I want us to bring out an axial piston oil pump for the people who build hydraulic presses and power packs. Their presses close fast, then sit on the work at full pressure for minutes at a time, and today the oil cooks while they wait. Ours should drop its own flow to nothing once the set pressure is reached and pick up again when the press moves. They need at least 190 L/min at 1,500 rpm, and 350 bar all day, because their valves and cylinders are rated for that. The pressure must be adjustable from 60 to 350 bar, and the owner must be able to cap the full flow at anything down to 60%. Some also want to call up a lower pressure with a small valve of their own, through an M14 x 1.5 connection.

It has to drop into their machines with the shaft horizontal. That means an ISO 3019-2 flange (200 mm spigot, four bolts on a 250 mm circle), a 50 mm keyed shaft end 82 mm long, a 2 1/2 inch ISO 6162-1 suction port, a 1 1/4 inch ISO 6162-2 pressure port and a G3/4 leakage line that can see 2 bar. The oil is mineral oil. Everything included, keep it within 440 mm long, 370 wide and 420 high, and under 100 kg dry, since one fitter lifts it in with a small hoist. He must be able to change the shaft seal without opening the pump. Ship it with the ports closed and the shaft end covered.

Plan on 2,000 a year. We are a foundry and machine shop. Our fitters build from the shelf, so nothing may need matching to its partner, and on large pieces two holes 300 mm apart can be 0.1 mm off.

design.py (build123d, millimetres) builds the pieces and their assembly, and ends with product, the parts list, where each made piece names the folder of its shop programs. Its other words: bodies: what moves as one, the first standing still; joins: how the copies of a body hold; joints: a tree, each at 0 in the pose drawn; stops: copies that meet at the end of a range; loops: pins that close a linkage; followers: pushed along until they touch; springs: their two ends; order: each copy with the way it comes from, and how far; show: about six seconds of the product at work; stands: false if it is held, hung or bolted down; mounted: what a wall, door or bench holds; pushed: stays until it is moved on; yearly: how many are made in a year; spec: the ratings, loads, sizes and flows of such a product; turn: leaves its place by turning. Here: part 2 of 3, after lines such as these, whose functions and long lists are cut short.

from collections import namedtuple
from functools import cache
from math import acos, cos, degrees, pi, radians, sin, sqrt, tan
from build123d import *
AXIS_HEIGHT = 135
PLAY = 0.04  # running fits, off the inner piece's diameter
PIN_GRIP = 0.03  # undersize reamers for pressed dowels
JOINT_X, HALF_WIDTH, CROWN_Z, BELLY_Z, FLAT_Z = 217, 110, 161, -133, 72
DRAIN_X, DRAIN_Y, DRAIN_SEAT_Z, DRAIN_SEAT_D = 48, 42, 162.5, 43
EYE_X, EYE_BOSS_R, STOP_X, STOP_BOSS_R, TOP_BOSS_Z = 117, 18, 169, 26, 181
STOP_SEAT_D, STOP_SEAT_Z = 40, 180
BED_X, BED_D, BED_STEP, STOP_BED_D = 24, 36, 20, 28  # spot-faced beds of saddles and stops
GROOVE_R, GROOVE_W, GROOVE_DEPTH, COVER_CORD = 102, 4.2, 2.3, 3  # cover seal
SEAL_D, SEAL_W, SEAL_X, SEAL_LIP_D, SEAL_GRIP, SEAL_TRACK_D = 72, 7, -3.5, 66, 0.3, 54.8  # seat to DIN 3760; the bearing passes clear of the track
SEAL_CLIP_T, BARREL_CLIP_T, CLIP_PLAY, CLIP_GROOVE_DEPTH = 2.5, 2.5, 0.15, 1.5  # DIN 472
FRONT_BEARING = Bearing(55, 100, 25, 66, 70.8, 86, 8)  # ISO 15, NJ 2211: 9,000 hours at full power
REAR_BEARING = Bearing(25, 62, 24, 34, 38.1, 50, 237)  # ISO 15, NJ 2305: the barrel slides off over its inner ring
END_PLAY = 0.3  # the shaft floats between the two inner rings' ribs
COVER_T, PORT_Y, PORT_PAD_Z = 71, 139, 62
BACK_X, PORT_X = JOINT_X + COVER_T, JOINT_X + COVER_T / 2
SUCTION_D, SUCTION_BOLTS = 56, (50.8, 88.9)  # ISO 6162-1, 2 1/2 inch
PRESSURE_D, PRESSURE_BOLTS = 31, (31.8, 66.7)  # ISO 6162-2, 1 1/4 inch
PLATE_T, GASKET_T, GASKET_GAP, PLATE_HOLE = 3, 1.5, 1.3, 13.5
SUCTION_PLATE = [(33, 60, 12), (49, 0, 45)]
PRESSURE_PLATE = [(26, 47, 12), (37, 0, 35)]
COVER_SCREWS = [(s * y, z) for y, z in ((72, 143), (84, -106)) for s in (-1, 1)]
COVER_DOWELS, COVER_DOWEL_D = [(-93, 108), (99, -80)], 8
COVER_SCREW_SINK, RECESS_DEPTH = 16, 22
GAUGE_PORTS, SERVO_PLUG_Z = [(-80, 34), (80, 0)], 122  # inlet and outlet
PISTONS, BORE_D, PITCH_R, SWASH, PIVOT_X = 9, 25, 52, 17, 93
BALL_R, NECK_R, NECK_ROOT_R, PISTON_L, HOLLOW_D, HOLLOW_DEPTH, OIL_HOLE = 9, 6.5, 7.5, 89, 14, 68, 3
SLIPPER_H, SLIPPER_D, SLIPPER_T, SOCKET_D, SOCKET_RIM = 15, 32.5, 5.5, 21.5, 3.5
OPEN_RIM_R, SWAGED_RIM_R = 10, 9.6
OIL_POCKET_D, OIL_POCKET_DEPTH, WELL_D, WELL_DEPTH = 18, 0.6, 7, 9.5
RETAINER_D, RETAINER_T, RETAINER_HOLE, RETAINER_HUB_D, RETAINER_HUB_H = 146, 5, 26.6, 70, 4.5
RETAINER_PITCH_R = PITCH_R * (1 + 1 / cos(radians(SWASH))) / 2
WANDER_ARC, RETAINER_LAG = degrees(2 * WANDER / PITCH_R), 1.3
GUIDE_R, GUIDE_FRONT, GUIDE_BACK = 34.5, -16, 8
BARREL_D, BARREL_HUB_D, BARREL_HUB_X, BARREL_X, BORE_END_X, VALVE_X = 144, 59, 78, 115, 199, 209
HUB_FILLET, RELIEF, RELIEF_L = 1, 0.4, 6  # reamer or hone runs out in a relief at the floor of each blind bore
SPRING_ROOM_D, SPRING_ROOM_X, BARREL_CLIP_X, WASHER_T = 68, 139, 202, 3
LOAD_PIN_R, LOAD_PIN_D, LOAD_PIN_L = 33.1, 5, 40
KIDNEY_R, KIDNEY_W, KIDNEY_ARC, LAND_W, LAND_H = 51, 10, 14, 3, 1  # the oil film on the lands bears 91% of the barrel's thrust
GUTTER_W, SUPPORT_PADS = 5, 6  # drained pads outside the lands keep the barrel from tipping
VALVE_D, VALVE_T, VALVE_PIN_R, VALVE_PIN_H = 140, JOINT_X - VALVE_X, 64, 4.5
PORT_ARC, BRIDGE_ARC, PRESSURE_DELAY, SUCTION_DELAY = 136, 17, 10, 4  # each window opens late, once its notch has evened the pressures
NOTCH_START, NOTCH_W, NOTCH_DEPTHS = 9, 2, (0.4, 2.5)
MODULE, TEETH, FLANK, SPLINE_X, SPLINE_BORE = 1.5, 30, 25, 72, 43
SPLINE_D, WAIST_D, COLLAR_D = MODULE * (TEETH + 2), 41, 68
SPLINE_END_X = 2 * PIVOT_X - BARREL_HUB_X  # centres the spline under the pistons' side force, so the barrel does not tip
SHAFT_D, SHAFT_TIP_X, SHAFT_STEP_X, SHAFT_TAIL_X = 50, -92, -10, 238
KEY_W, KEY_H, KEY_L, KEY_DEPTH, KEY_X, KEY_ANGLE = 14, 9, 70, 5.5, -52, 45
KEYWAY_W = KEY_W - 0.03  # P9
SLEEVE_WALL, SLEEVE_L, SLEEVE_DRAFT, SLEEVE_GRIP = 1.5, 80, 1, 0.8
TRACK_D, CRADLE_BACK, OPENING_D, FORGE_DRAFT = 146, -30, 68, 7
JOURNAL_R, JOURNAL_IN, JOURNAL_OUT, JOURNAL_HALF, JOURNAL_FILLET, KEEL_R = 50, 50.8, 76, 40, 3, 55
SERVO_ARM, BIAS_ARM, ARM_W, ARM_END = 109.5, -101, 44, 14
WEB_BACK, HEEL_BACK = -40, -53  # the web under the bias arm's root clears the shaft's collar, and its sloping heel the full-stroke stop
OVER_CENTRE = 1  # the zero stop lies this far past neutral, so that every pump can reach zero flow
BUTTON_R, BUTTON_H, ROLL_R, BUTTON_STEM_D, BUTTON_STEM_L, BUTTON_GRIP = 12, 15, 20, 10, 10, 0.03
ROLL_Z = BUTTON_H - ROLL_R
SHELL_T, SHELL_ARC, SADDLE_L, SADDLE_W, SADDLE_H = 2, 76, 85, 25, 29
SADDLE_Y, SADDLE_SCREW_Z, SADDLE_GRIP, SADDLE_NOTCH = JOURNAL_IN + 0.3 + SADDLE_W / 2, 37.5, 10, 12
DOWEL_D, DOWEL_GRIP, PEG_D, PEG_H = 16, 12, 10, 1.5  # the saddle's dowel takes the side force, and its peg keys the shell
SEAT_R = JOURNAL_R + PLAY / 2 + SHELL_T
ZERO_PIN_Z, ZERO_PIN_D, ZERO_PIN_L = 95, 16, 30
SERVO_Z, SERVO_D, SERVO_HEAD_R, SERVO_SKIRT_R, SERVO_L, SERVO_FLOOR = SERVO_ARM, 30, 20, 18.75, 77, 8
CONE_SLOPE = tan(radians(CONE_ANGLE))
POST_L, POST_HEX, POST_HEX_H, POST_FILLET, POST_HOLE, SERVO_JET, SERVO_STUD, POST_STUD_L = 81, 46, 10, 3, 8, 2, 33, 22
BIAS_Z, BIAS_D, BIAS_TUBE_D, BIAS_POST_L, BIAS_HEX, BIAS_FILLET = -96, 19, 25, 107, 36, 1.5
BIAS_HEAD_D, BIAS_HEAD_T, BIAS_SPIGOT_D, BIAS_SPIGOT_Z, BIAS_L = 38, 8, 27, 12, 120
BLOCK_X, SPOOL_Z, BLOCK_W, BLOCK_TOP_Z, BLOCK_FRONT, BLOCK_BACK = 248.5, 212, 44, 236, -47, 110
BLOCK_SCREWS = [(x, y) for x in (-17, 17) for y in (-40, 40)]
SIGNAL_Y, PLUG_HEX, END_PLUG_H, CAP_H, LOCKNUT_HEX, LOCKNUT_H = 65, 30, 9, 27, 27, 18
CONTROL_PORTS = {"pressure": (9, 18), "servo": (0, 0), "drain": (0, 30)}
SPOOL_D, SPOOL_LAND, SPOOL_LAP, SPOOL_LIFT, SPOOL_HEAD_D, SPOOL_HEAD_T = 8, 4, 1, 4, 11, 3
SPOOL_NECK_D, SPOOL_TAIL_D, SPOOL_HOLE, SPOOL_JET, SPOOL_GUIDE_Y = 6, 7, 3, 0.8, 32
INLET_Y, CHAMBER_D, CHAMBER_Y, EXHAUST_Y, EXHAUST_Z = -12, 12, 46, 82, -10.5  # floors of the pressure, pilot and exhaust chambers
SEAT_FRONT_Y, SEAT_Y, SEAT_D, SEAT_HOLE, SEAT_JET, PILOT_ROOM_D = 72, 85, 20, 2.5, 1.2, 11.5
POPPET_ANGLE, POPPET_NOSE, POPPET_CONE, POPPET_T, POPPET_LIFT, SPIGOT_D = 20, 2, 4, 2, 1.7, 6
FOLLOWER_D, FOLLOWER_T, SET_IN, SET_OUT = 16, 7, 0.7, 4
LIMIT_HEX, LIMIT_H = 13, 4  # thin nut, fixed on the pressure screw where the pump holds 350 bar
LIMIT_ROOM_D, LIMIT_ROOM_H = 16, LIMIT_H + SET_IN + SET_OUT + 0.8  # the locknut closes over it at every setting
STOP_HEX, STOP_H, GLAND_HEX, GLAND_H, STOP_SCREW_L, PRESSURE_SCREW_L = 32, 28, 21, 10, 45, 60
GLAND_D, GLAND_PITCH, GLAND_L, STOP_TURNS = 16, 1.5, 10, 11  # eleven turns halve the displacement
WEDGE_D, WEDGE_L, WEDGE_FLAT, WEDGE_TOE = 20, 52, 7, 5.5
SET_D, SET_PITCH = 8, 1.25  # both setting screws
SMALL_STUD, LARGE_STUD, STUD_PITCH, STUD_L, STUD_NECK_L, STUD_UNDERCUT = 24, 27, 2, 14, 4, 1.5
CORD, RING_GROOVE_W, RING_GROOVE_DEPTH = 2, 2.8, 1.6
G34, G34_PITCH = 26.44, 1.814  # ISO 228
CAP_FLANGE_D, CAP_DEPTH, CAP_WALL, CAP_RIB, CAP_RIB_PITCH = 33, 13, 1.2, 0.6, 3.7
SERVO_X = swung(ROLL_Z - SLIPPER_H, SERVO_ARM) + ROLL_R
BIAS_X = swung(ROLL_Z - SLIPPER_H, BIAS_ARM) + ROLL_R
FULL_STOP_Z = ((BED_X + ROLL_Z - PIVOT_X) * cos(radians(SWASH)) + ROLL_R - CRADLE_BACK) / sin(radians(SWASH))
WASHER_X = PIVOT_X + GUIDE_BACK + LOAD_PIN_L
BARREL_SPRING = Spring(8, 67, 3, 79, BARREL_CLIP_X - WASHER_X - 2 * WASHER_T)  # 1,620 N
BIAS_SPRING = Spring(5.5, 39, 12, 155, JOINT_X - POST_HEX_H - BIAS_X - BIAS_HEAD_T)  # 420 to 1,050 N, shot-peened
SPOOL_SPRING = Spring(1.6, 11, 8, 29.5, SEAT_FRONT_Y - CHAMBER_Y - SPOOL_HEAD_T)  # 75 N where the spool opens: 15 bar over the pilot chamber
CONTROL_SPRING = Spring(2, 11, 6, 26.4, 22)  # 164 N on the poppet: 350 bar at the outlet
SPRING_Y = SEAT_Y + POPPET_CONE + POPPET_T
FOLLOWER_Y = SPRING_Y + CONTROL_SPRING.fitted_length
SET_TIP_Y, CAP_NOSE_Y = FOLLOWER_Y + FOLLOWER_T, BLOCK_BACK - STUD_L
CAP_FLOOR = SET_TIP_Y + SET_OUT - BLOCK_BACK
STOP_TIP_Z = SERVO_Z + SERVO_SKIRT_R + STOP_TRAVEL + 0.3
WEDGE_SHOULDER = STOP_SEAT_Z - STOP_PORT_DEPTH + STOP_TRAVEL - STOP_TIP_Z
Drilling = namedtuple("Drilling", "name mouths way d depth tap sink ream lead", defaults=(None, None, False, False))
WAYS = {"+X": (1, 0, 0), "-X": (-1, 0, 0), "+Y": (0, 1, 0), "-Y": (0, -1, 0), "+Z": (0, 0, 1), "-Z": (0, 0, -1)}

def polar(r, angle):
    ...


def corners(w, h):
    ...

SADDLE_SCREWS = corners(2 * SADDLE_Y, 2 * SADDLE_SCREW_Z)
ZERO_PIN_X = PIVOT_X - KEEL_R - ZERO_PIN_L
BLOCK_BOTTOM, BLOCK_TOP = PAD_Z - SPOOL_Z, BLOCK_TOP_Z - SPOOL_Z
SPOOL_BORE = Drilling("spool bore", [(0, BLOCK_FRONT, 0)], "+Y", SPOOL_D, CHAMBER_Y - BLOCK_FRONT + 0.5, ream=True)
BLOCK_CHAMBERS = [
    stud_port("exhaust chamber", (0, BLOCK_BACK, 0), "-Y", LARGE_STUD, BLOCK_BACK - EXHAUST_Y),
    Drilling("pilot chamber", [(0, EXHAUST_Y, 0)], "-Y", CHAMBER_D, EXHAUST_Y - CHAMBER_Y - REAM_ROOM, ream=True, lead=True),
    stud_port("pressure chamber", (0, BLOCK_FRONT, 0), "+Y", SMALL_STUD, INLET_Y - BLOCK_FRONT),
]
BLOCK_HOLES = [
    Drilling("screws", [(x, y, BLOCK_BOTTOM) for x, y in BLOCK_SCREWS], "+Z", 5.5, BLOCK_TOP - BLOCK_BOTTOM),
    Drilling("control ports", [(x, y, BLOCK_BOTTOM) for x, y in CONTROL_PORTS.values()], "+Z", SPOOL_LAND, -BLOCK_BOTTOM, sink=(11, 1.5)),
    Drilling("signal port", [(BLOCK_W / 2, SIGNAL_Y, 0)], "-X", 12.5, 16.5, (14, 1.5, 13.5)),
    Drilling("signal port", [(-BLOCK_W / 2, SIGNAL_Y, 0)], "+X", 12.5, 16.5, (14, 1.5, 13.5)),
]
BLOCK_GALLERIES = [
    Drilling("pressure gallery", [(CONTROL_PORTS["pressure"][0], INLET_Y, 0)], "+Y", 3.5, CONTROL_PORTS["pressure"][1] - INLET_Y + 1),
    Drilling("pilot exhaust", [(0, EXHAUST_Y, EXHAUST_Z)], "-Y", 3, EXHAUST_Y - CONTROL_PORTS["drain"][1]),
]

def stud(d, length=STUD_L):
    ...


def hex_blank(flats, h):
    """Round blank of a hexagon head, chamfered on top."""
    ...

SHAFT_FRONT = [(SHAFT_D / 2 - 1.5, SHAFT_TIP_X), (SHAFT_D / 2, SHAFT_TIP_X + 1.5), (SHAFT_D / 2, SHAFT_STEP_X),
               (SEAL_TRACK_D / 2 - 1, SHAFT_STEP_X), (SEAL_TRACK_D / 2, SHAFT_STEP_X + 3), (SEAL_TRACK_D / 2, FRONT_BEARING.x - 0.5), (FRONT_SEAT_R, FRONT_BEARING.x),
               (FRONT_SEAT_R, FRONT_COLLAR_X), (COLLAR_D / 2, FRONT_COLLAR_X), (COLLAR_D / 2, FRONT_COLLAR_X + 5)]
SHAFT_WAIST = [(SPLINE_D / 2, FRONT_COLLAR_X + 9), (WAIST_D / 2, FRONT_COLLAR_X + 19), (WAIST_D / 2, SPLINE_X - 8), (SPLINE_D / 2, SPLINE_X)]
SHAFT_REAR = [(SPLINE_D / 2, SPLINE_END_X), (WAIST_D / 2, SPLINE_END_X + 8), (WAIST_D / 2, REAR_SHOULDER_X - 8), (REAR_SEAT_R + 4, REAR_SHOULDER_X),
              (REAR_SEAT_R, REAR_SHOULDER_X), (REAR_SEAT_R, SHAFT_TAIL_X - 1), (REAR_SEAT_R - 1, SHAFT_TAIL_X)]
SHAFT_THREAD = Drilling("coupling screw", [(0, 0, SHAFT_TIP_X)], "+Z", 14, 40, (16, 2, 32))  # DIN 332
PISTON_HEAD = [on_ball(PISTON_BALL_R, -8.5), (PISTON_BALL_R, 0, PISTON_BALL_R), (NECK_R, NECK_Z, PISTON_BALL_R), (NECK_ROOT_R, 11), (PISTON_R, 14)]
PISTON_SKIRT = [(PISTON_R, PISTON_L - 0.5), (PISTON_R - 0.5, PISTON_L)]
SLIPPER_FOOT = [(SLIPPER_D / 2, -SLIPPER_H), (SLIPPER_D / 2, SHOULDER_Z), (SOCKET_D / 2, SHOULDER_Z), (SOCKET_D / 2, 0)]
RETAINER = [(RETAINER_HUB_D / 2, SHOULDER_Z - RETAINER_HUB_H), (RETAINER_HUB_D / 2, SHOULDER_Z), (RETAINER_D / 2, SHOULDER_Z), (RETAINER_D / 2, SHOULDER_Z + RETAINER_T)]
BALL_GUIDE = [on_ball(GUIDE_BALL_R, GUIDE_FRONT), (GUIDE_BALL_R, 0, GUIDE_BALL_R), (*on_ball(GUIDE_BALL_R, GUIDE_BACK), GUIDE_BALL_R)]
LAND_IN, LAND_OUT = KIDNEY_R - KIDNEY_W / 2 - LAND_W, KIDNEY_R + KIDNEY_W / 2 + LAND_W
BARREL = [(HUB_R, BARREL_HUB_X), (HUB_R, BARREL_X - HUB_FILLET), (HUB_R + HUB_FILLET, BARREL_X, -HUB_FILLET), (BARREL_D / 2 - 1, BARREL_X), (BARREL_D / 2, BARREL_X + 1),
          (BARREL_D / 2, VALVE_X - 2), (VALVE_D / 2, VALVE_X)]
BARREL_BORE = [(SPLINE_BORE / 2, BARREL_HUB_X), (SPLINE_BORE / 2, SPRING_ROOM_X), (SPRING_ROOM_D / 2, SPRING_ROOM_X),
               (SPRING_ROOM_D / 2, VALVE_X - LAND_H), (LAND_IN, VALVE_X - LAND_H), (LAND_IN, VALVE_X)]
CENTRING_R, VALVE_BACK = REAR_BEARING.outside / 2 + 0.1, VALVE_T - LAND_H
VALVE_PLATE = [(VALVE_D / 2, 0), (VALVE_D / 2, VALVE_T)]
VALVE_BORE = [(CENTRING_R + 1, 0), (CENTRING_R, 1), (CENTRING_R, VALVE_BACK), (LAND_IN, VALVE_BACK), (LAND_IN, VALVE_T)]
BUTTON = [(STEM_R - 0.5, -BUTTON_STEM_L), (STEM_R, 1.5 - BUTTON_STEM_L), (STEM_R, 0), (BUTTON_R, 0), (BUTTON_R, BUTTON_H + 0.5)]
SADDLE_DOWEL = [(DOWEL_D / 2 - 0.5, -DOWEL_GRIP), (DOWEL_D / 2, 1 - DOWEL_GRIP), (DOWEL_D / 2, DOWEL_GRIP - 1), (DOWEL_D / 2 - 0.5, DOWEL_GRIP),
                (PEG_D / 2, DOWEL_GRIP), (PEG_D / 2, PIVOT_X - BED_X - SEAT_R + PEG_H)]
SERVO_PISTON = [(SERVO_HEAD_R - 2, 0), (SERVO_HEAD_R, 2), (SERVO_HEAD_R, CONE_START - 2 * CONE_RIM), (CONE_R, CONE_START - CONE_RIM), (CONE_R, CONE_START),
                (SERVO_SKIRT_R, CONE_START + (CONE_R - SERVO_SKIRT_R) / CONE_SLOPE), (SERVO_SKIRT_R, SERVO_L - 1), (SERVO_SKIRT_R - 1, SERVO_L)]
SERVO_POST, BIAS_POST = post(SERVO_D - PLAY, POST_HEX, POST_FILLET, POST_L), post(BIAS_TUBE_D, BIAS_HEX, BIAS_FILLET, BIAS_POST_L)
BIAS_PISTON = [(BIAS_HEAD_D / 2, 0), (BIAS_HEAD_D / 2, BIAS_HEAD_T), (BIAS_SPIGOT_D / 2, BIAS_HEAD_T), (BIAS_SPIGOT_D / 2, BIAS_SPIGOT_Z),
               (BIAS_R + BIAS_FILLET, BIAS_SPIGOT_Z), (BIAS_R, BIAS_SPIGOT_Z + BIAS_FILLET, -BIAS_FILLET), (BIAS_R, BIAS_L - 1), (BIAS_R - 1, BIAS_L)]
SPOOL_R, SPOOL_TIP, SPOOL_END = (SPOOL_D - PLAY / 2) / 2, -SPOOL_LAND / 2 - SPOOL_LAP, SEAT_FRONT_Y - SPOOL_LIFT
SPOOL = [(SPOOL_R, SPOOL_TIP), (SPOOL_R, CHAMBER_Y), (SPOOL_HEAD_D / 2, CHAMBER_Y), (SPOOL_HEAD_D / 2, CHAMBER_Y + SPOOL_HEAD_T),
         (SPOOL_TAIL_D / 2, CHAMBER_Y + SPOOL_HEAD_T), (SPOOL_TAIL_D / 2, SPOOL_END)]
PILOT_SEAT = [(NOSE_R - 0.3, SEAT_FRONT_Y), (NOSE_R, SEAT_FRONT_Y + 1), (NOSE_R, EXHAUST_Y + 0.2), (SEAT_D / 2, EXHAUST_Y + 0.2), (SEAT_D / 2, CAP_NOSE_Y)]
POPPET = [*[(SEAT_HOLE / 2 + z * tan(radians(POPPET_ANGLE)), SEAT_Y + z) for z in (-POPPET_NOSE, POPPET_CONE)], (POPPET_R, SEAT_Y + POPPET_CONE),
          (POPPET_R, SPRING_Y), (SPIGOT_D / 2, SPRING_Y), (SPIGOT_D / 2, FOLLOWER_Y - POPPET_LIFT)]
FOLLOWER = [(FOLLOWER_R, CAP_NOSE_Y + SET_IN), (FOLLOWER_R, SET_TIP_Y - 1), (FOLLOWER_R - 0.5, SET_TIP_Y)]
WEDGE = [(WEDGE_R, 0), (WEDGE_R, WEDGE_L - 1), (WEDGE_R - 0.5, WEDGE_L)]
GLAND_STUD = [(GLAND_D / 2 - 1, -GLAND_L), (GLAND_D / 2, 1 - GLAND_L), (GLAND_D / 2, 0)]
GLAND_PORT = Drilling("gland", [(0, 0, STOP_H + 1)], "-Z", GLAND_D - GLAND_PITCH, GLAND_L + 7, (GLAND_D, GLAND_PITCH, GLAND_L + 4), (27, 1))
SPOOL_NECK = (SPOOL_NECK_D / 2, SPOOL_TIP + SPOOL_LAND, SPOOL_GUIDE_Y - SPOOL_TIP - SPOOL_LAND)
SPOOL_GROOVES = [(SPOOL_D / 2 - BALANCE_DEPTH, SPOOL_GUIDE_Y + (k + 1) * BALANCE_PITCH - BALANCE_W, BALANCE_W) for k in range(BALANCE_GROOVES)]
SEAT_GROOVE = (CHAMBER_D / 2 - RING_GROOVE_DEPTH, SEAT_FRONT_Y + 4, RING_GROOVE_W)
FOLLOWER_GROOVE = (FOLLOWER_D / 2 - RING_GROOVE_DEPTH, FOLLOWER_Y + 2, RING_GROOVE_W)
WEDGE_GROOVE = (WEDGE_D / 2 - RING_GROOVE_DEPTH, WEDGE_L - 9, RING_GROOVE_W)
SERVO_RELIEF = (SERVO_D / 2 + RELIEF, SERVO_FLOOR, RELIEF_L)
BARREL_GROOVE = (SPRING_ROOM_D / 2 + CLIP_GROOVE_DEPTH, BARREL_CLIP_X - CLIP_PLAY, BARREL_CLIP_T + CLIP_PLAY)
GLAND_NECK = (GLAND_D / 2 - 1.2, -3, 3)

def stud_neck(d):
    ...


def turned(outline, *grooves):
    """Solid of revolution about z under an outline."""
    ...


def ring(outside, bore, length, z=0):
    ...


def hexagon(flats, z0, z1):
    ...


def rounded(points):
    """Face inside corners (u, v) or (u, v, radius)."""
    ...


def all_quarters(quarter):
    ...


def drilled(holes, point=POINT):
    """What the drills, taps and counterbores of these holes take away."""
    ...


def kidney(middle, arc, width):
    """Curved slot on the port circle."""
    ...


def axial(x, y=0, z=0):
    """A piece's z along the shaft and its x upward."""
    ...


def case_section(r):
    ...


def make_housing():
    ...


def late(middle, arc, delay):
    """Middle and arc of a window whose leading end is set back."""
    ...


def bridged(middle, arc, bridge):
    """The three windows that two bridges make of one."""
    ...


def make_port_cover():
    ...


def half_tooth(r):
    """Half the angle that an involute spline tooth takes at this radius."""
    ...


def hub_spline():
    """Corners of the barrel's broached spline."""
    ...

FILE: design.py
def make_shaft():
    radii = (MODULE * (TEETH / 2 - 1.25), MODULE * TEETH / 2, SPLINE_D / 2 + 0.2)
    with BuildSketch() as gap:
        with BuildLine():
            left = ThreePointArc([polar(r, half_tooth(r)) for r in radii])
            right = ThreePointArc([polar(r, 360 / TEETH - half_tooth(r)) for r in radii])
            Line(left @ 0, right @ 0)
            Line(left @ 1, right @ 1)
        make_face()
    with BuildPart() as part:
        add(turned(SHAFT_FRONT + SHAFT_WAIST + SHAFT_REAR))
        with BuildSketch(Plane.XY.offset(SPLINE_X - 8)):
            with PolarLocations(0, TEETH):
                add(gap.sketch)
        extrude(amount=SPLINE_END_X - SPLINE_X + 16, dir=(0, 0, 1), mode=Mode.SUBTRACT)
        with BuildSketch(Plane.YZ.offset(SHAFT_D / 2 - KEY_DEPTH)):
            with Locations((0, KEY_X)):
                SlotOverall(KEY_L, KEYWAY_W, rotation=90)
        extrude(amount=KEY_H, mode=Mode.SUBTRACT)
        add(drilled([SHAFT_THREAD]), mode=Mode.SUBTRACT)
    return part.part


LOAD_PIN_HOLES = Drilling("load pins", [(*polar(LOAD_PIN_R, 60 + 120 * k), BARREL_X) for k in range(3)], "+Z", LOAD_PIN_D + 0.2, WASHER_X - BARREL_X + 2)
CYLINDERS = Drilling("cylinders", [(*polar(PITCH_R, k * 360 / PISTONS), BARREL_X) for k in range(PISTONS)], "+Z", BORE_D, BORE_END_X - BARREL_X, lead=True)
GUTTER_R = LAND_OUT + GUTTER_W / 2


def gutter(z):
    """Drained groove round the sealing land of a face, and the slots between its support pads."""
    with BuildPart() as part:
        with BuildSketch(Plane.XY.offset(z)):
            Circle(LAND_OUT + GUTTER_W)
            Circle(LAND_OUT, mode=Mode.SUBTRACT)
            with PolarLocations(GUTTER_R, SUPPORT_PADS, 180 / SUPPORT_PADS):
                Rectangle(GUTTER_R, GUTTER_W, align=(Align.MIN, Align.CENTER))
        extrude(amount=-LAND_H)
    return part.part


def make_barrel():
    with BuildPart() as part:
        add(turned(BARREL))
        add(turned(BARREL_BORE), mode=Mode.SUBTRACT)
        root, z, width = BARREL_GROOVE
        add(ring(2 * root, 0, width, z), mode=Mode.SUBTRACT)
        add([gutter(VALVE_X), *drilled([CYLINDERS], point=0)], mode=Mode.SUBTRACT)
        with BuildSketch(Plane.XY.offset(BORE_END_X)):
            with PolarLocations(PITCH_R, PISTONS):
                Circle(BORE_D / 2 + RELIEF)
        extrude(amount=-RELIEF_L, mode=Mode.SUBTRACT)
        with BuildSketch(Plane.XY.offset(BORE_END_X)):
            with PolarLocations(0, PISTONS):
                add(kidney(0, KIDNEY_ARC, KIDNEY_W))
        extrude(amount=VALVE_X - BORE_END_X, mode=Mode.SUBTRACT)
        with BuildSketch(Plane.XY.offset(BARREL_HUB_X)):
            Polygon(*hub_spline(), align=None)
        extrude(amount=SPRING_ROOM_X - BARREL_HUB_X, mode=Mode.SUBTRACT)
        add(drilled([LOAD_PIN_HOLES]), mode=Mode.SUBTRACT)
    return part.part


def make_piston():
    with BuildPart() as part:
        add(turned(PISTON_HEAD + PISTON_SKIRT))
        add(drilled([Drilling("hollow", [(0, 0, PISTON_L)], "-Z", HOLLOW_D, HOLLOW_DEPTH)]), mode=Mode.SUBTRACT)
        Hole(OIL_HOLE / 2)
    return part.part


def make_slipper(swaged=True):
    """The rim is closed over the piston's ball; before that it stands straight."""
    with BuildPart() as part:
        add(turned([*SLIPPER_FOOT, (SWAGED_RIM_R if swaged else OPEN_RIM_R, SOCKET_RIM)]))
        Sphere(BALL_R, mode=Mode.SUBTRACT)
        if not swaged:
            add(ring(2 * BALL_R, 0, SOCKET_RIM), mode=Mode.SUBTRACT)
        add(ring(WELL_D, 0, -WELL_DEPTH), mode=Mode.SUBTRACT)
        add(ring(OIL_POCKET_D, 0, OIL_POCKET_DEPTH, -SLIPPER_H), mode=Mode.SUBTRACT)
        Hole(OIL_HOLE / 4)
    return part.part


def make_retainer():
    with BuildPart() as part:
        add(turned(RETAINER))
        Sphere(GUIDE_R, mode=Mode.SUBTRACT)
        with PolarLocations(RETAINER_PITCH_R, PISTONS):
            Hole(RETAINER_HOLE / 2)
    return part.part


def make_ball_guide():
    with BuildPart() as part:
        add(turned(BALL_GUIDE))
        Hole(BARREL_HUB_D / 2)
    return part.part


VALVE_WINDOWS = [late(90, PORT_ARC, SUCTION_DELAY), *bridged(*late(270, PORT_ARC, PRESSURE_DELAY), BRIDGE_ARC)]
VALVE_NOTCHES = [[Vector(*polar(KIDNEY_R, dead_centre + angle), depth) for angle, depth in zip((NOTCH_START, 90 - PORT_ARC / 2 + delay), NOTCH_DEPTHS)]
                 for dead_centre, delay in ((0, SUCTION_DELAY), (180, PRESSURE_DELAY))]
VALVE_HOLES = [Drilling("pin hole", [(VALVE_PIN_R, 0, VALVE_T)], "-Z", 6.2, VALVE_PIN_H + 1),
               Drilling("vent", [(-(CENTRING_R + LAND_IN) / 2, 0, VALVE_T)], "-Z", 6.2, VALVE_T + 0.5)]


def make_valve_plate():
    """It bears on the cover with a narrow land, so that oil behind it cannot lift it. The blind pin hole lets it in one way only."""
    with BuildPart() as part:
        add(turned(VALVE_PLATE))
        add([turned(VALVE_BORE), gutter(VALVE_T)], mode=Mode.SUBTRACT)
        with BuildSketch():
            add([kidney(middle, arc, KIDNEY_W) for middle, arc in VALVE_WINDOWS])
        extrude(amount=VALVE_T, mode=Mode.SUBTRACT)
        for tip, root in VALVE_NOTCHES:  # each deepens toward its window
            run = root - tip
            with BuildSketch(Plane((tip + root) / 2, x_dir=run, z_dir=run.cross(Vector(0, 0, 1)).cross(run))):
                SlotCenterToCenter(run.length, NOTCH_W)
            extrude(amount=VALVE_T, dir=(0, 0, -1), mode=Mode.SUBTRACT)
        add(drilled(VALVE_HOLES, point=0), mode=Mode.SUBTRACT)
    return part.part


# Stroke control
def cradle_forging(stock=1.5):
    """The cradle as forged, parted at its face."""
    face = Plane.XY.offset(stock - SLIPPER_H)
    with BuildPart() as part:
        with BuildSketch(face) as plan:
            Circle(TRACK_D / 2)
            RectangleRounded(2 * JOURNAL_HALF, 2 * JOURNAL_OUT + 4, 8)
            with Locations(((SERVO_ARM + BIAS_ARM) / 2, 0)):
                RectangleRounded(SERVO_ARM - BIAS_ARM + 2 * ARM_END, ARM_W, ARM_END)
            fillet([v for v in plan.vertices() if abs(Vector(v.X, v.Y).length - TRACK_D / 2) < 0.01], 8)
        extrude(amount=SLIPPER_H - KEEL_R - stock - 1, taper=FORGE_DRAFT)
        with BuildSketch(Plane.XZ) as side:
            Rectangle(3 * SERVO_ARM, -2 * WEB_BACK)
            Rectangle(3 * SERVO_ARM, -2 * HEEL_BACK, rotation=-SWASH, mode=Mode.INTERSECT)
            Rectangle(3 * SERVO_ARM, -2 * CRADLE_BACK)
            Circle(KEEL_R)
            Rectangle(2 * SERVO_ARM, 2 * KEEL_R, rotation=OVER_CENTRE, align=(Align.MIN, Align.CENTER))
            fillet(side.vertices().sort_by_distance((-OPENING_D / 2, WEB_BACK, 0))[0], 6)
        extrude(amount=TRACK_D, both=True, mode=Mode.INTERSECT)
        add(turned([(OPENING_D / 2 + 10, -KEEL_R), (OPENING_D / 2, stock - SLIPPER_H)]), mode=Mode.SUBTRACT)
    return part.part


BUTTON_HOLES = Drilling("button seats", [(arm, 0, -SLIPPER_H) for arm in (SERVO_ARM, BIAS_ARM)], "-Z", BUTTON_STEM_D, 1 - CRADLE_BACK - SLIPPER_H, ream=True)
JOURNAL = [(JOURNAL_R + JOURNAL_FILLET, JOURNAL_IN), (JOURNAL_R, JOURNAL_IN + JOURNAL_FILLET, -JOURNAL_FILLET), (JOURNAL_R, JOURNAL_IN + JOURNAL_R)]


def make_cradle():
    with BuildPart() as part:
        add(cradle_forging())
        split(bisect_by=Plane.XY.offset(-SLIPPER_H), keep=Keep.BOTTOM)
        for side in (-1, 1):
            add(Plane((0, 0, 0), z_dir=(0, side, 0)) * (ring(2 * JOURNAL_OUT, 0, JOURNAL_R, JOURNAL_IN) - turned(JOURNAL)), mode=Mode.SUBTRACT)
        add(drilled([BUTTON_HOLES]), mode=Mode.SUBTRACT)
    return part.part


SADDLE_HOLES = [Drilling("screws", [(s * SADDLE_SCREW_Z, 0, 0) for s in (-1, 1)], "+Z", 6.6, SADDLE_GRIP + 1),
                Drilling("peg", [(0, 0, 0)], "+Z", PEG_D + 0.2, SADDLE_DOWEL[-1][1])]
DOWEL_SEAT = Drilling("dowel seat", [(0, 0, 0)], "+Z", DOWEL_D - PIN_GRIP, DOWEL_GRIP)


def make_saddle():
    with BuildPart() as part:
        with BuildSketch(Plane.XZ):
            Rectangle(SADDLE_L, SADDLE_H, align=(Align.CENTER, Align.MIN))
            with Locations((0, PIVOT_X - BED_X)):
                Circle(SEAT_R, mode=Mode.SUBTRACT)
        extrude(amount=SADDLE_W / 2, both=True)
        with BuildSketch(Plane.XY.offset(SADDLE_GRIP)):
            for s in (-1, 1):
                SlotCenterPoint((s * SADDLE_L, 0), (s * SADDLE_SCREW_Z, 0), SADDLE_NOTCH)
        extrude(amount=SADDLE_H, mode=Mode.SUBTRACT)
        add(drilled([*SADDLE_HOLES, DOWEL_SEAT], point=0), mode=Mode.SUBTRACT)
    return part.part


def make_saddle_dowel():
    return turned(SADDLE_DOWEL)


SHELL_W, SHELL_HOLE = SADDLE_W - 2 * JOURNAL_FILLET, PEG_D + 0.4


def make_shell():
    with BuildPart() as part:
        with BuildSketch(Plane.YZ.rotated((0, -SHELL_ARC / 2, 0))):
            with Locations((0, SHELL_T / 2 - SEAT_R)):
                Rectangle(SHELL_W, SHELL_T)
        revolve(axis=Axis.Y, revolution_arc=SHELL_ARC)
        Hole(SHELL_HOLE / 2, 2 * SEAT_R)
    return part.part


def make_button():
    """Its crown is a cylinder parallel to the pivot, and bears along a line."""
    with BuildPart() as part:
        add(turned(BUTTON))
        with Locations((0, 0, ROLL_Z)):
            Cylinder(ROLL_R, 4 * BUTTON_R, rotation=(90, 0, 0), mode=Mode.INTERSECT)
    return part.part


def make_servo_piston():
    with BuildPart() as part:
        add(turned(SERVO_PISTON))
        root, z, width = SERVO_RELIEF
        add([ring(SERVO_D, 0, SERVO_L, SERVO_FLOOR), ring(2 * root, 0, width, z)], mode=Mode.SUBTRACT)
    return part.part


def screw_in(foot, flats, head):
    """Threaded stud with an O-ring neck under a hexagon."""
    with BuildPart() as part:
        add(turned(foot + head, stud_neck(2 * foot[-1][0])))
        add(hexagon(flats, foot[0][1], head[-1][1]), mode=Mode.INTERSECT)
    return part.part


POST_BORE = Drilling("oil way", [(0, 0, -POST_STUD_L)], "+Z", POST_HOLE, POST_STUD_L + POST_L - 12)


def make_servo_post():
    """The jet in its tip damps the servo both ways."""
    with BuildPart() as part:
        add(screw_in(stud(SERVO_STUD, POST_STUD_L), POST_HEX, SERVO_POST))
        add(drilled([POST_BORE]), mode=Mode.SUBTRACT)
        Hole(SERVO_JET / 2)
    return part.part


def make_bias_post():
    with BuildPart() as part:
        add(screw_in(stud(LARGE_STUD, POST_STUD_L), BIAS_HEX, BIAS_POST))
        Hole(BIAS_D / 2)
    return part.part


def make_bias_piston():
    """A plunger in the bias post: its spring and the outlet pressure hold the cradle on stroke; the servo has two and a half times its area."""
    return turned(BIAS_PISTON)


def coil(spring):
    return ring(spring.outer, spring.outer - 2 * spring.wire, spring.fitted_length)


def make_barrel_spring():
    return coil(BARREL_SPRING)


def make_bias_spring():
    return coil(BIAS_SPRING)


def make_spool_spring():
    return coil(SPOOL_SPRING)


def make_control_spring():
    return coil(CONTROL_SPRING)


# Compensator
BLOCK_CHAMFER = 0.8


def make_compensator_body():
    with BuildPart() as part:
        with Locations((0, BLOCK_FRONT, BLOCK_BOTTOM)):
            Box(BLOCK_W, BLOCK_BACK - BLOCK_FRONT, BLOCK_TOP - BLOCK_BOTTOM, align=(Align.CENTER, Align.MIN, Align.MIN))
        chamfer(part.faces().sort_by(Axis.Z)[-1].edges(), BLOCK_CHAMFER)
        add(drilled(BLOCK_CHAMBERS, point=0), mode=Mode.SUBTRACT)
        add(drilled([*BLOCK_HOLES, *BLOCK_GALLERIES, SPOOL_BORE]), mode=Mode.SUBTRACT)
    return part.part


SPOOL_WAY = Drilling("pilot feed", [(0, 0, SPOOL_END)], "-Z", SPOOL_HOLE, SPOOL_END - SPOOL_TIP - 3)
SPOOL_OUTLET = Drilling("cross hole", [(SPOOL_TAIL_D / 2, 0, SPOOL_END - 4)], "-X", 2, SPOOL_TAIL_D)
SEAT_BORE = Drilling("seat", [(0, 0, SEAT_Y)], "-Z", SEAT_HOLE, 8, ream=True)
SEAT_OUTLET = Drilling("cross hole", [(SEAT_D / 2, 0, SEAT_Y + POPPET_CONE / 2)], "-X", 3, SEAT_D)


def make_spool():
    """Its land joins the servo to pressure or, along the neck, to the drain. The jet in its tip feeds the pilot chamber:
    once the poppet, or a remote valve on the signal port, lets that oil out, the drop across the jet lifts the spool."""
    with BuildPart() as part:
        add(turned(SPOOL, SPOOL_NECK, *SPOOL_GROOVES))
        add(drilled([SPOOL_WAY, SPOOL_OUTLET]), mode=Mode.SUBTRACT)
        Hole(SPOOL_JET / 2)
    return part.part


def make_pilot_seat():
    """It shuts the pilot chamber and rests on the spring cap's nose; its rim is the follower's inward stop."""
    with BuildPart() as part:
        add(turned(PILOT_SEAT, SEAT_GROOVE))
        add([ring(PILOT_ROOM_D, 0, CAP_NOSE_Y - SEAT_Y, SEAT_Y), *drilled([SEAT_BORE, SEAT_OUTLET])], mode=Mode.SUBTRACT)
        Hole(SEAT_JET / 2, CAP_NOSE_Y)
    return part.part

def make_pilot_poppet():
    return turned(POPPET)


def make_spring_follower():
    with BuildPart() as part:
        add(turned(FOLLOWER, FOLLOWER_GROOVE))
        add(ring(PILOT_ROOM_D, 0, FOLLOWER_Y), mode=Mode.SUBTRACT)
    return part.part


def make_end_plug():
    return screw_in(stud(SMALL_STUD), PLUG_HEX, hex_blank(PLUG_HEX, END_PLUG_H))


def make_spring_cap():
    with BuildPart() as part:
        add(screw_in(stud(LARGE_STUD), PLUG_HEX, hex_blank(PLUG_HEX, CAP_H)))
        add(turned(CAP_BORE), mode=Mode.SUBTRACT)
        Hole(SET_D / 2)
    return part.part


CAP_BORE = [(FOLLOWER_D / 2 + 0.7, -STUD_L), (FOLLOWER_D / 2, 2 - STUD_L), (FOLLOWER_D / 2, CAP_FLOOR)]
LOCKNUT = [(r, LOCKNUT_H - z) for r, z in hex_blank(LOCKNUT_HEX, LOCKNUT_H)[:0:-1]] + hex_blank(LOCKNUT_HEX, LOCKNUT_H)[1:]


def make_pressure_locknut():
    with BuildPart() as part:
        add(turned(LOCKNUT))
        add(hexagon(LOCKNUT_HEX, 0, LOCKNUT_H), mode=Mode.INTERSECT)
        add(ring(LIMIT_ROOM_D, 0, LIMIT_ROOM_H), mode=Mode.SUBTRACT)
        Hole(SET_D / 2)
    return part.part


# Displacement stop
STOP_BORE = [(WEDGE_D / 2 + 0.7, -STUD_L), (WEDGE_D / 2, 2 - STUD_L), (WEDGE_D / 2, STOP_TIP_Z + WEDGE_L - STOP_SEAT_Z)]


def make_stop_body():
    with BuildPart() as part:
        add(screw_in(stud(LARGE_STUD), STOP_HEX, hex_blank(STOP_HEX, STOP_H + 1)))
        add(turned(STOP_BORE), mode=Mode.SUBTRACT)
        add(drilled([GLAND_PORT], point=0), mode=Mode.SUBTRACT)
    return part.part


def make_stop_gland():
    with BuildPart() as part:
        add(turned(GLAND_STUD + hex_blank(GLAND_HEX, GLAND_H), GLAND_NECK))
        add(hexagon(GLAND_HEX, -GLAND_L, GLAND_H), mode=Mode.INTERSECT)
        Hole(SET_D / 2)
    return part.part


RAMP = Plane((WEDGE_TOE, 0, 0), z_dir=(-CONE_SLOPE, 0, -1))


def make_stop_wedge():
    """Its ramp meets the servo piston's cone and limits the return stroke; its flat bears on the housing, and keeps it from turning."""
    with BuildPart() as part:
        add(turned(WEDGE, WEDGE_GROOVE))
        split(bisect_by=RAMP, keep=Keep.BOTTOM)
        with Locations((WEDGE_FLAT, 0, 0)):
            Box(WEDGE_D, WEDGE_D, WEDGE_SHOULDER, align=(Align.MIN, Align.CENTER, Align.MIN), mode=Mode.SUBTRACT)
    return part.part


# Shipping covers
def port_blank(outline, bolts, thickness):
    with BuildPart() as part:
        with BuildSketch():
            add(rounded(all_quarters(outline)[::-1]))
            with Locations(corners(*bolts)):
                Circle(PLATE_HOLE / 2, mode=Mode.SUBTRACT)
        extrude(amount=thickness)
    return part.part


def make_suction_plate():
    return port_blank(SUCTION_PLATE, SUCTION_BOLTS, PLATE_T)


def make_suction_gasket():
    return port_blank(SUCTION_PLATE, SUCTION_BOLTS, GASKET_T)


def make_pressure_plate():
    return port_blank(PRESSURE_PLATE, PRESSURE_BOLTS, PLATE_T)


def make_pressure_gasket():
    return port_blank(PRESSURE_PLATE, PRESSURE_BOLTS, GASKET_T)


CAP_OUTSIDE = [(G34 / 2, -CAP_DEPTH), (G34 / 2, 0), (CAP_FLANGE_D / 2, 0), (CAP_FLANGE_D / 2, 2 * CAP_WALL)]
CAP_INSIDE = [*[(G34 / 2 - 2 * CAP_WALL - k * CAP_RIB - 0.1 * low, -(k + low) * CAP_RIB_PITCH) for k in (2, 1, 0) for low in (1, 0)], (G34 / 2 - CAP_WALL, 2 * CAP_WALL)]


def make_drain_cap():
    with BuildPart() as part:
        add(turned(CAP_OUTSIDE))
        add(turned(CAP_INSIDE), mode=Mode.SUBTRACT)
    return part.part


def sleeve_form(wall):
    """Shaft end and key, grown by a wall, with draft toward the mouth."""
    with BuildPart() as part:
        with BuildSketch(Plane.XY.offset(-wall)):
            Circle((SHAFT_D - SLEEVE_GRIP) / 2 + wall)
        extrude(amount=SLEEVE_L + wall, taper=-SLEEVE_DRAFT)
        with BuildSketch(Plane.XY.offset(-wall)):
            Rectangle(SHAFT_D / 2 - KEY_DEPTH + KEY_H + wall, KEY_W + 2 * wall, align=(Align.MIN, Align.CENTER))
        extrude(amount=SLEEVE_L + wall, taper=-SLEEVE_DRAFT)
        fillet(part.faces().sort_by(Axis.Z)[0].edges(), 0.5 + wall / 2)
    return part.part


def make_shaft_sleeve():
    with BuildPart() as part:
        add(sleeve_form(SLEEVE_WALL))
        add(sleeve_form(0), mode=Mode.SUBTRACT)
    return part.part


# Bought parts
def socket_screw(d, length, head_d, head_h, key):
    with BuildPart() as part:
        add(turned([(d / 2 - 0.6, -length), (d / 2, 0.6 - length), (d / 2, 0), (head_d / 2, 0), (head_d / 2, 0.9 * head_h), (head_d / 2 - 0.1 * head_h, head_h)]))
        add(hexagon(key, head_h - 0.65 * key, head_h), mode=Mode.SUBTRACT)
    return part.part


def hex_part(flats, height, below=(), bore=0):
    """Hexagon head or nut on z = 0, with what is turned below it."""
    with BuildPart() as part:
        add(turned([(flats * 0.6, 0), (flats * 0.6, height - flats * 0.07), (flats * 0.48, height)]))
        add(hexagon(flats, 0, height), mode=Mode.INTERSECT)
        if below:
            add(turned(below))
        if bore:
            Hole(bore / 2)
    return part.part


def dowel(d, length):
    return turned([(0.4 * d, 0), (d / 2, 0.1 * d), (d / 2, length - 0.1 * d), (0.4 * d, length)])


def o_ring(bore, cord=CORD):
    with BuildPart() as part:
        Torus((bore + cord) / 2, cord / 2)
    return part.part


def make_cover_seal():
    with BuildPart() as part:
        path = case_section(GROOVE_R).wire()
        with BuildSketch(Plane(path @ 0, z_dir=path % 0)):
            Circle(COVER_CORD / 2)
        sweep(path=path)
    return part.part


def roller_bearing(size):
    """Inner ring with its rib at the top, and outer ring; rollers and cage are one with the outer ring"""
    race, rib, lip, side = size.race / 2, size.rib / 2, size.lip / 2, 4
    end = size.width - side
    with BuildPart() as inner:
        add(turned([(race - 0.5, 0), (race, 2), (race, end), (rib, end), (rib, size.width)]))
        Hole(size.bore / 2)
    with BuildPart() as outer:
        add(ring(size.outside, 0, size.width))
        add(turned([(lip, 0), (lip, side), (race + PLAY / 2, side), (race + PLAY / 2, end), (lip, end), (lip, size.width)]), mode=Mode.SUBTRACT)
    return inner.part, outer.part


def circlip(bore, thickness):
    with BuildPart() as part:
        add(ring(bore + 2 * CLIP_GROOVE_DEPTH, bore - 7, thickness))
        Box(bore, 10, 3 * thickness, align=(Align.MIN, Align.CENTER, Align.CENTER), mode=Mode.SUBTRACT)
    return part.part


def make_shaft_seal():
    with BuildPart() as part:
        add(ring(SEAL_D + SEAL_GRIP, 0, SEAL_W))
        lip = SEAL_TRACK_D / 2
        add(turned([(lip + 1, 0), (lip - 0.3, SEAL_W - 2), (lip + 1, SEAL_W)]), mode=Mode.SUBTRACT)
        add(ring(SEAL_D - 4, 2 * lip + 6, SEAL_W, 2), mode=Mode.SUBTRACT)
    return part.part


def make_key():
    with BuildPart() as part:
        with BuildSketch(Plane.YZ):
            SlotOverall(KEY_L, KEY_W, rotation=90)
        extrude(amount=KEY_H)
    return part.part


def make_lifting_eye():
    with BuildPart() as part:
        add(turned([(6, -20.5), (6, 0), (13.5, 0), (13.5, 8), (8, 15)]))
        with Locations((0, 0, 34)):
            Torus(23.5, 6, rotation=(90, 0, 0))
    return part.part


def make_signal_adapter():
    with BuildPart() as part:
        add(hex_part(27, 24, [(7, -11), (7, 0)], bore=6))
        add(ring(14, 0, -14, 24), mode=Mode.SUBTRACT)
    return part.part


def set_screw(length):
    with BuildPart() as part:
        add(Pos(0, 0, -length) * dowel(SET_D, length))
        add(hexagon(4, -5, 0), mode=Mode.SUBTRACT)
    return part.part


# Places
PUMP = Pos(0, 0, AXIS_HEIGHT)
ROTOR = PUMP * axial(0) * Rot(0, 0, KEY_ANGLE)
CRADLE = PUMP * Pos(PIVOT_X, 0, 0) * Rot(0, SWASH, 0) * axial(0)
NORMAL = (cos(radians(SWASH)), 0, -sin(radians(SWASH)))
BORES = [polar(PITCH_R, 90 + KEY_ANGLE + k * 360 / PISTONS) for k in range(PISTONS)]
BALLS = [(PIVOT_X + z * tan(radians(SWASH)), y, AXIS_HEIGHT + z) for y, z in BORES]
BLOCK = PUMP * Pos(BLOCK_X, 0, SPOOL_Z)
SUCTION = PUMP * Pos(PORT_X, -PORT_Y, 0) * Rot(90, 0, 0)
PRESSURE = PUMP * Pos(PORT_X, PORT_Y, 0) * Rot(-90, 0, 0)
FLIP = Rot(180, 0, 0)
GLAND_Z = STOP_SEAT_Z + STOP_H


def along(x, y=0, z=0):
    return PUMP * axial(x, y, z)


def on_rotor(x):
    return ROTOR * Pos(0, 0, x)


def on_spool(y, turn=0):
    return BLOCK * Pos(0, y, 0) * Rot(-90, 0, turn)


def upright(x, y, z, turn=0):
    return PUMP * Pos(x, y, z) * Rot(0, 0, turn)


if __name__ == "__main__":
    piston, slipper, saddle, shell, button = make_piston(), make_slipper(), make_saddle(), make_shell(), make_button()
    front_inner, front_outer = roller_bearing(FRONT_BEARING)
    rear_inner, rear_outer = roller_bearing(REAR_BEARING)
    cover_screw, saddle_screw, block_screw = socket_screw(16, 80, 24, 16, 14), socket_screw(6, 20, 10, 6, 5), socket_screw(5, 65, 8.5, 5, 4)
    signal_plug, port_bolt = socket_screw(14, 11, 22, 5, 6), hex_part(18, 7.5, [(6, -20), (6, 0)])
    small_ring, large_ring = o_ring(SMALL_STUD - 2 * STUD_UNDERCUT), o_ring(LARGE_STUD - 2 * STUD_UNDERCUT)
    assembly = Compound(children=[
        PUMP * make_housing(),  # Housing-1
        PUMP * make_port_cover(),  # Port cover-1
        PUMP * Plane.YZ.offset(JOINT_X - GROOVE_DEPTH / 2).location * make_cover_seal(),  # Cover seal-1
        *[along(BACK_X - COVER_SCREW_SINK, y, z) * cover_screw for y, z in COVER_SCREWS],  # Cover screw
        *[along(JOINT_X - 12, y, z) * dowel(COVER_DOWEL_D, 24) for y, z in COVER_DOWELS],  # Cover dowel
        ROTOR * make_shaft(),  # Shaft-1
        ROTOR * Pos(SHAFT_D / 2 - KEY_DEPTH, 0, KEY_X) * make_key(),  # Key-1
        on_rotor(SHAFT_TIP_X) * make_shaft_sleeve(),  # Shaft sleeve-1
        along(FRONT_BEARING.x) * front_inner,  # Front bearing inner ring-1
        along(FRONT_BEARING.x) * front_outer,  # Front bearing outer ring-1
        along(REAR_BEARING.x - END_PLAY) * FLIP * rear_inner,  # Rear bearing inner ring-1
        along(REAR_BEARING.x) * FLIP * rear_outer,  # Rear bearing outer ring-1
        along(SEAL_X) * make_shaft_seal(),  # Shaft seal-1
        along(SEAL_X - SEAL_CLIP_T) * circlip(SEAL_D, SEAL_CLIP_T),  # Seal circlip-1
        ROTOR * make_barrel(),  # Barrel-1
        *[axial(*ball) * piston for ball in BALLS],  # Piston
        *[Pos(ball) * Rot(0, SWASH, 0) * axial(0) * slipper for ball in BALLS],  # Slipper
        CRADLE * Rot(0, 0, KEY_ANGLE - RETAINER_LAG) * make_retainer(),  # Retainer-1
        on_rotor(PIVOT_X) * make_ball_guide(),  # Ball guide-1
        *[ROTOR * Pos(x, y, PIVOT_X + GUIDE_BACK) * dowel(LOAD_PIN_D, LOAD_PIN_L) for x, y, _ in LOAD_PIN_HOLES.mouths],  # Load pin
        *[along(x) * ring(SPRING_ROOM_D - 0.2, 55, WASHER_T) for x in (WASHER_X, BARREL_CLIP_X - WASHER_T)],  # Barrel washer
        along(WASHER_X + WASHER_T) * make_barrel_spring(),  # Barrel spring-1
        along(BARREL_CLIP_X) * circlip(SPRING_ROOM_D, BARREL_CLIP_T),  # Barrel circlip-1
        along(VALVE_X) * make_valve_plate(),  # Valve plate-1
        along(JOINT_X - VALVE_PIN_H, 0, VALVE_PIN_R) * dowel(6, 14),  # Valve pin-1
        CRADLE * make_cradle(),  # Cradle-1
        CRADLE * Pos(SERVO_ARM, 0, -SLIPPER_H) * button,  # Button-1
        CRADLE * Pos(BIAS_ARM, 0, -SLIPPER_H) * button,  # Button-2
        along(BED_X, 0, FULL_STOP_Z) * button,  # Button-3
        along(ZERO_PIN_X, 0, ZERO_PIN_Z) * dowel(ZERO_PIN_D, ZERO_PIN_L),  # Zero stop pin-1
        *[along(BED_X, s * SADDLE_Y) * saddle for s in (-1, 1)],  # Saddle
        *[along(PIVOT_X, s * SADDLE_Y) * shell for s in (-1, 1)],  # Shell
        *[along(BED_X, s * SADDLE_Y) * make_saddle_dowel() for s in (-1, 1)],  # Saddle dowel
        *[along(BED_X + SADDLE_GRIP, y, z) * saddle_screw for y, z in SADDLE_SCREWS],  # Saddle screw
        along(SERVO_X, 0, SERVO_Z) * make_servo_piston(),  # Servo piston-1
        along(JOINT_X, 0, SERVO_Z) * FLIP * make_servo_post(),  # Servo post-1
        along(JOINT_X + STUD_NECK_L / 2, 0, SERVO_Z) * o_ring(SERVO_STUD - 2 * STUD_UNDERCUT),  # Servo post O-ring-1
        along(BIAS_X, 0, BIAS_Z) * make_bias_piston(),  # Bias piston-1
        along(BIAS_X + BIAS_HEAD_T, 0, BIAS_Z) * make_bias_spring(),  # Bias spring-1
        along(JOINT_X, 0, BIAS_Z) * FLIP * make_bias_post(),  # Bias post-1
        along(JOINT_X + STUD_NECK_L / 2, 0, BIAS_Z) * large_ring,  # Large stud O-ring-3
        BLOCK * make_compensator_body(),  # Compensator body-1
        *[BLOCK * Pos(x, y, BLOCK_TOP) * block_screw for x, y in BLOCK_SCREWS],  # Compensator screw
        *[BLOCK * Pos(x, y, BLOCK_BOTTOM + 0.75) * o_ring(7) for x, y in CONTROL_PORTS.values()],  # Pad O-ring
        on_spool(0, 90) * make_spool(),  # Spool-1
        on_spool(CHAMBER_Y + SPOOL_HEAD_T) * make_spool_spring(),  # Spool spring-1
        on_spool(0, 90) * make_pilot_seat(),  # Pilot seat-1
        on_spool(SEAT_GROOVE[1] + RING_GROOVE_W / 2) * o_ring(8.5),  # Seat O-ring-1
        on_spool(0) * make_pilot_poppet(),  # Pilot poppet-1
        on_spool(SPRING_Y) * make_control_spring(),  # Control spring-1
        on_spool(0) * make_spring_follower(),  # Spring follower-1
        on_spool(FOLLOWER_GROOVE[1] + RING_GROOVE_W / 2) * o_ring(12.5),  # Follower O-ring-1
        on_spool(BLOCK_FRONT, 30) * FLIP * make_end_plug(),  # End plug-1
        on_spool(BLOCK_FRONT + STUD_NECK_L / 2) * small_ring,  # Small stud O-ring-1
        on_spool(BLOCK_BACK) * make_spring_cap(),  # Spring cap-1
        on_spool(BLOCK_BACK - STUD_NECK_L / 2) * large_ring,  # Large stud O-ring-1
        on_spool(SET_TIP_Y + PRESSURE_SCREW_L) * set_screw(PRESSURE_SCREW_L),  # Pressure screw-1
        on_spool(BLOCK_BACK + CAP_H, -12) * make_pressure_locknut(),  # Pressure locknut-1
        on_spool(BLOCK_BACK + CAP_H) * hex_part(LIMIT_HEX, LIMIT_H, bore=SET_D),  # Pressure limit nut-1
        BLOCK * axial(BLOCK_W / 2, SIGNAL_Y) * Rot(0, 0, 35) * make_signal_adapter(),  # Signal adapter-1
        BLOCK * axial(BLOCK_W / 2 + 24, SIGNAL_Y) * signal_plug,  # Signal plug-1
        BLOCK * axial(-BLOCK_W / 2, SIGNAL_Y) * FLIP * signal_plug,  # Signal plug-2
        upright(STOP_X, 0, STOP_SEAT_Z, 20) * make_stop_body(),  # Stop body-1
        upright(STOP_X, 0, STOP_SEAT_Z - STUD_NECK_L + CORD / 2) * large_ring,  # Large stud O-ring-2
        upright(STOP_X, 0, GLAND_Z, 30) * make_stop_gland(),  # Stop gland-1
        upright(STOP_X, 0, STOP_TIP_Z) * make_stop_wedge(),  # Stop wedge-1
        upright(STOP_X, 0, STOP_TIP_Z + WEDGE_L + STOP_SCREW_L) * set_screw(STOP_SCREW_L),  # Stop screw-1
        upright(STOP_X, 0, STOP_TIP_Z + WEDGE_GROOVE[1] + RING_GROOVE_W / 2) * o_ring(16.5),  # Stop O-ring-1
        upright(STOP_X, 0, GLAND_Z + GLAND_H + 2, 10) * hex_part(13, 9, [(8.5, -2), (8.5, 0)], SET_D),  # Stop locknut-1
        upright(EYE_X, 0, TOP_BOSS_Z, 68) * make_lifting_eye(),  # Lifting eye-1
        upright(DRAIN_X, -DRAIN_Y, DRAIN_SEAT_Z, 30) * socket_screw(G34, 16, 33, 6, 12),  # Drain plug-1
        upright(DRAIN_X, DRAIN_Y, DRAIN_SEAT_Z) * make_drain_cap(),  # Drain cap-1
        *[along(BACK_X, y, z) * socket_screw(14, 12, 21, 12, 8) for y, z in GAUGE_PORTS],  # Gauge plug
        along(BACK_X + 3, 0, SERVO_PLUG_Z) * hex_part(10, 8, [(5, -11), (5, -3), (7, -3), (7, 0)]),  # Gallery plug-1
        SUCTION * make_suction_gasket(),  # Suction gasket-1
        SUCTION * Pos(0, 0, GASKET_GAP) * make_suction_plate(),  # Suction plate-1
        PRESSURE * make_pressure_gasket(),  # Pressure gasket-1
        PRESSURE * Pos(0, 0, GASKET_GAP) * make_pressure_plate(),  # Pressure plate-1
        *[port * Pos(u, v, GASKET_GAP + PLATE_T) * port_bolt for port, bolts in ((SUCTION, SUCTION_BOLTS), (PRESSURE, PRESSURE_BOLTS)) for u, v in corners(*bolts)[:2]],  # Port bolt
    ])


def made(name, material, finish, **more):
    return {name: {"folder": name.lower().replace(" ", "_"), "material": material, "finish": finish, **more}}


def bought(name, what, finish="steel", **more):
    return {name: {"bought": what, "finish": finish, **more}}


def thread(d, pitch, z0, z1, male=True):
    return {"male": male, "d": d, "pitch": pitch, "from": [0, 0, z0], "to": [0, 0, z1]}


def stud_thread(d, length=STUD_L):
    return thread(d, STUD_PITCH, -STUD_NECK_L, -length)


def tapped(holes):
    return [{"male": False, "d": h.tap[0], "pitch": h.tap[1], "from": list(at), "to": list(Vector(at) + Vector(WAYS[h.way]) * h.tap[2])} for h in holes if h.tap for at in h.mouths]


def copies(name, count):
    return [f"{name}-{k + 1}" for k in range(count)]


def put(what, way, travel):
    return {"put": [what] if isinstance(what, str) else what, "from": list(WAYS.get(way, way)), "travel": travel}


def group(name, first, *steps):
    return {"group": name, "steps": [{"put": [first]}, *steps]}


def point(x, y=0, z=0):
    return [x, y, AXIS_HEIGHT + z]


def joint(name, kind, on, moves, at, axis, **more):
    return {"name": name, "type": kind, "on": on, "moves": moves, "at": list(at), "axis": list(WAYS.get(axis, axis)), **more}


def outward(ball):
    return tuple((Vector(ball) - Vector(PIVOT)).normalized())


NUMBERED = list(enumerate(BALLS, 1))
PIVOT = point(PIVOT_X)
BACKWARD = tuple(-v for v in NORMAL)
IRON, BLACK, RUBBER = "#4a4a48 paint", "blackened steel", "black rubber"
ALLOY, CASE_STEEL, FREE_STEEL = "alloy steel 42CrMo4", "case-hardening steel 16MnCr5", "free-cutting steel 11SMnPb30"
HARD_NBR = "rubber NBR 90 Shore A"  # for the rings that hold outlet pressure

product = {
    "name": "Variable axial piston pump, 140 cm3",
    "yearly": 2000,
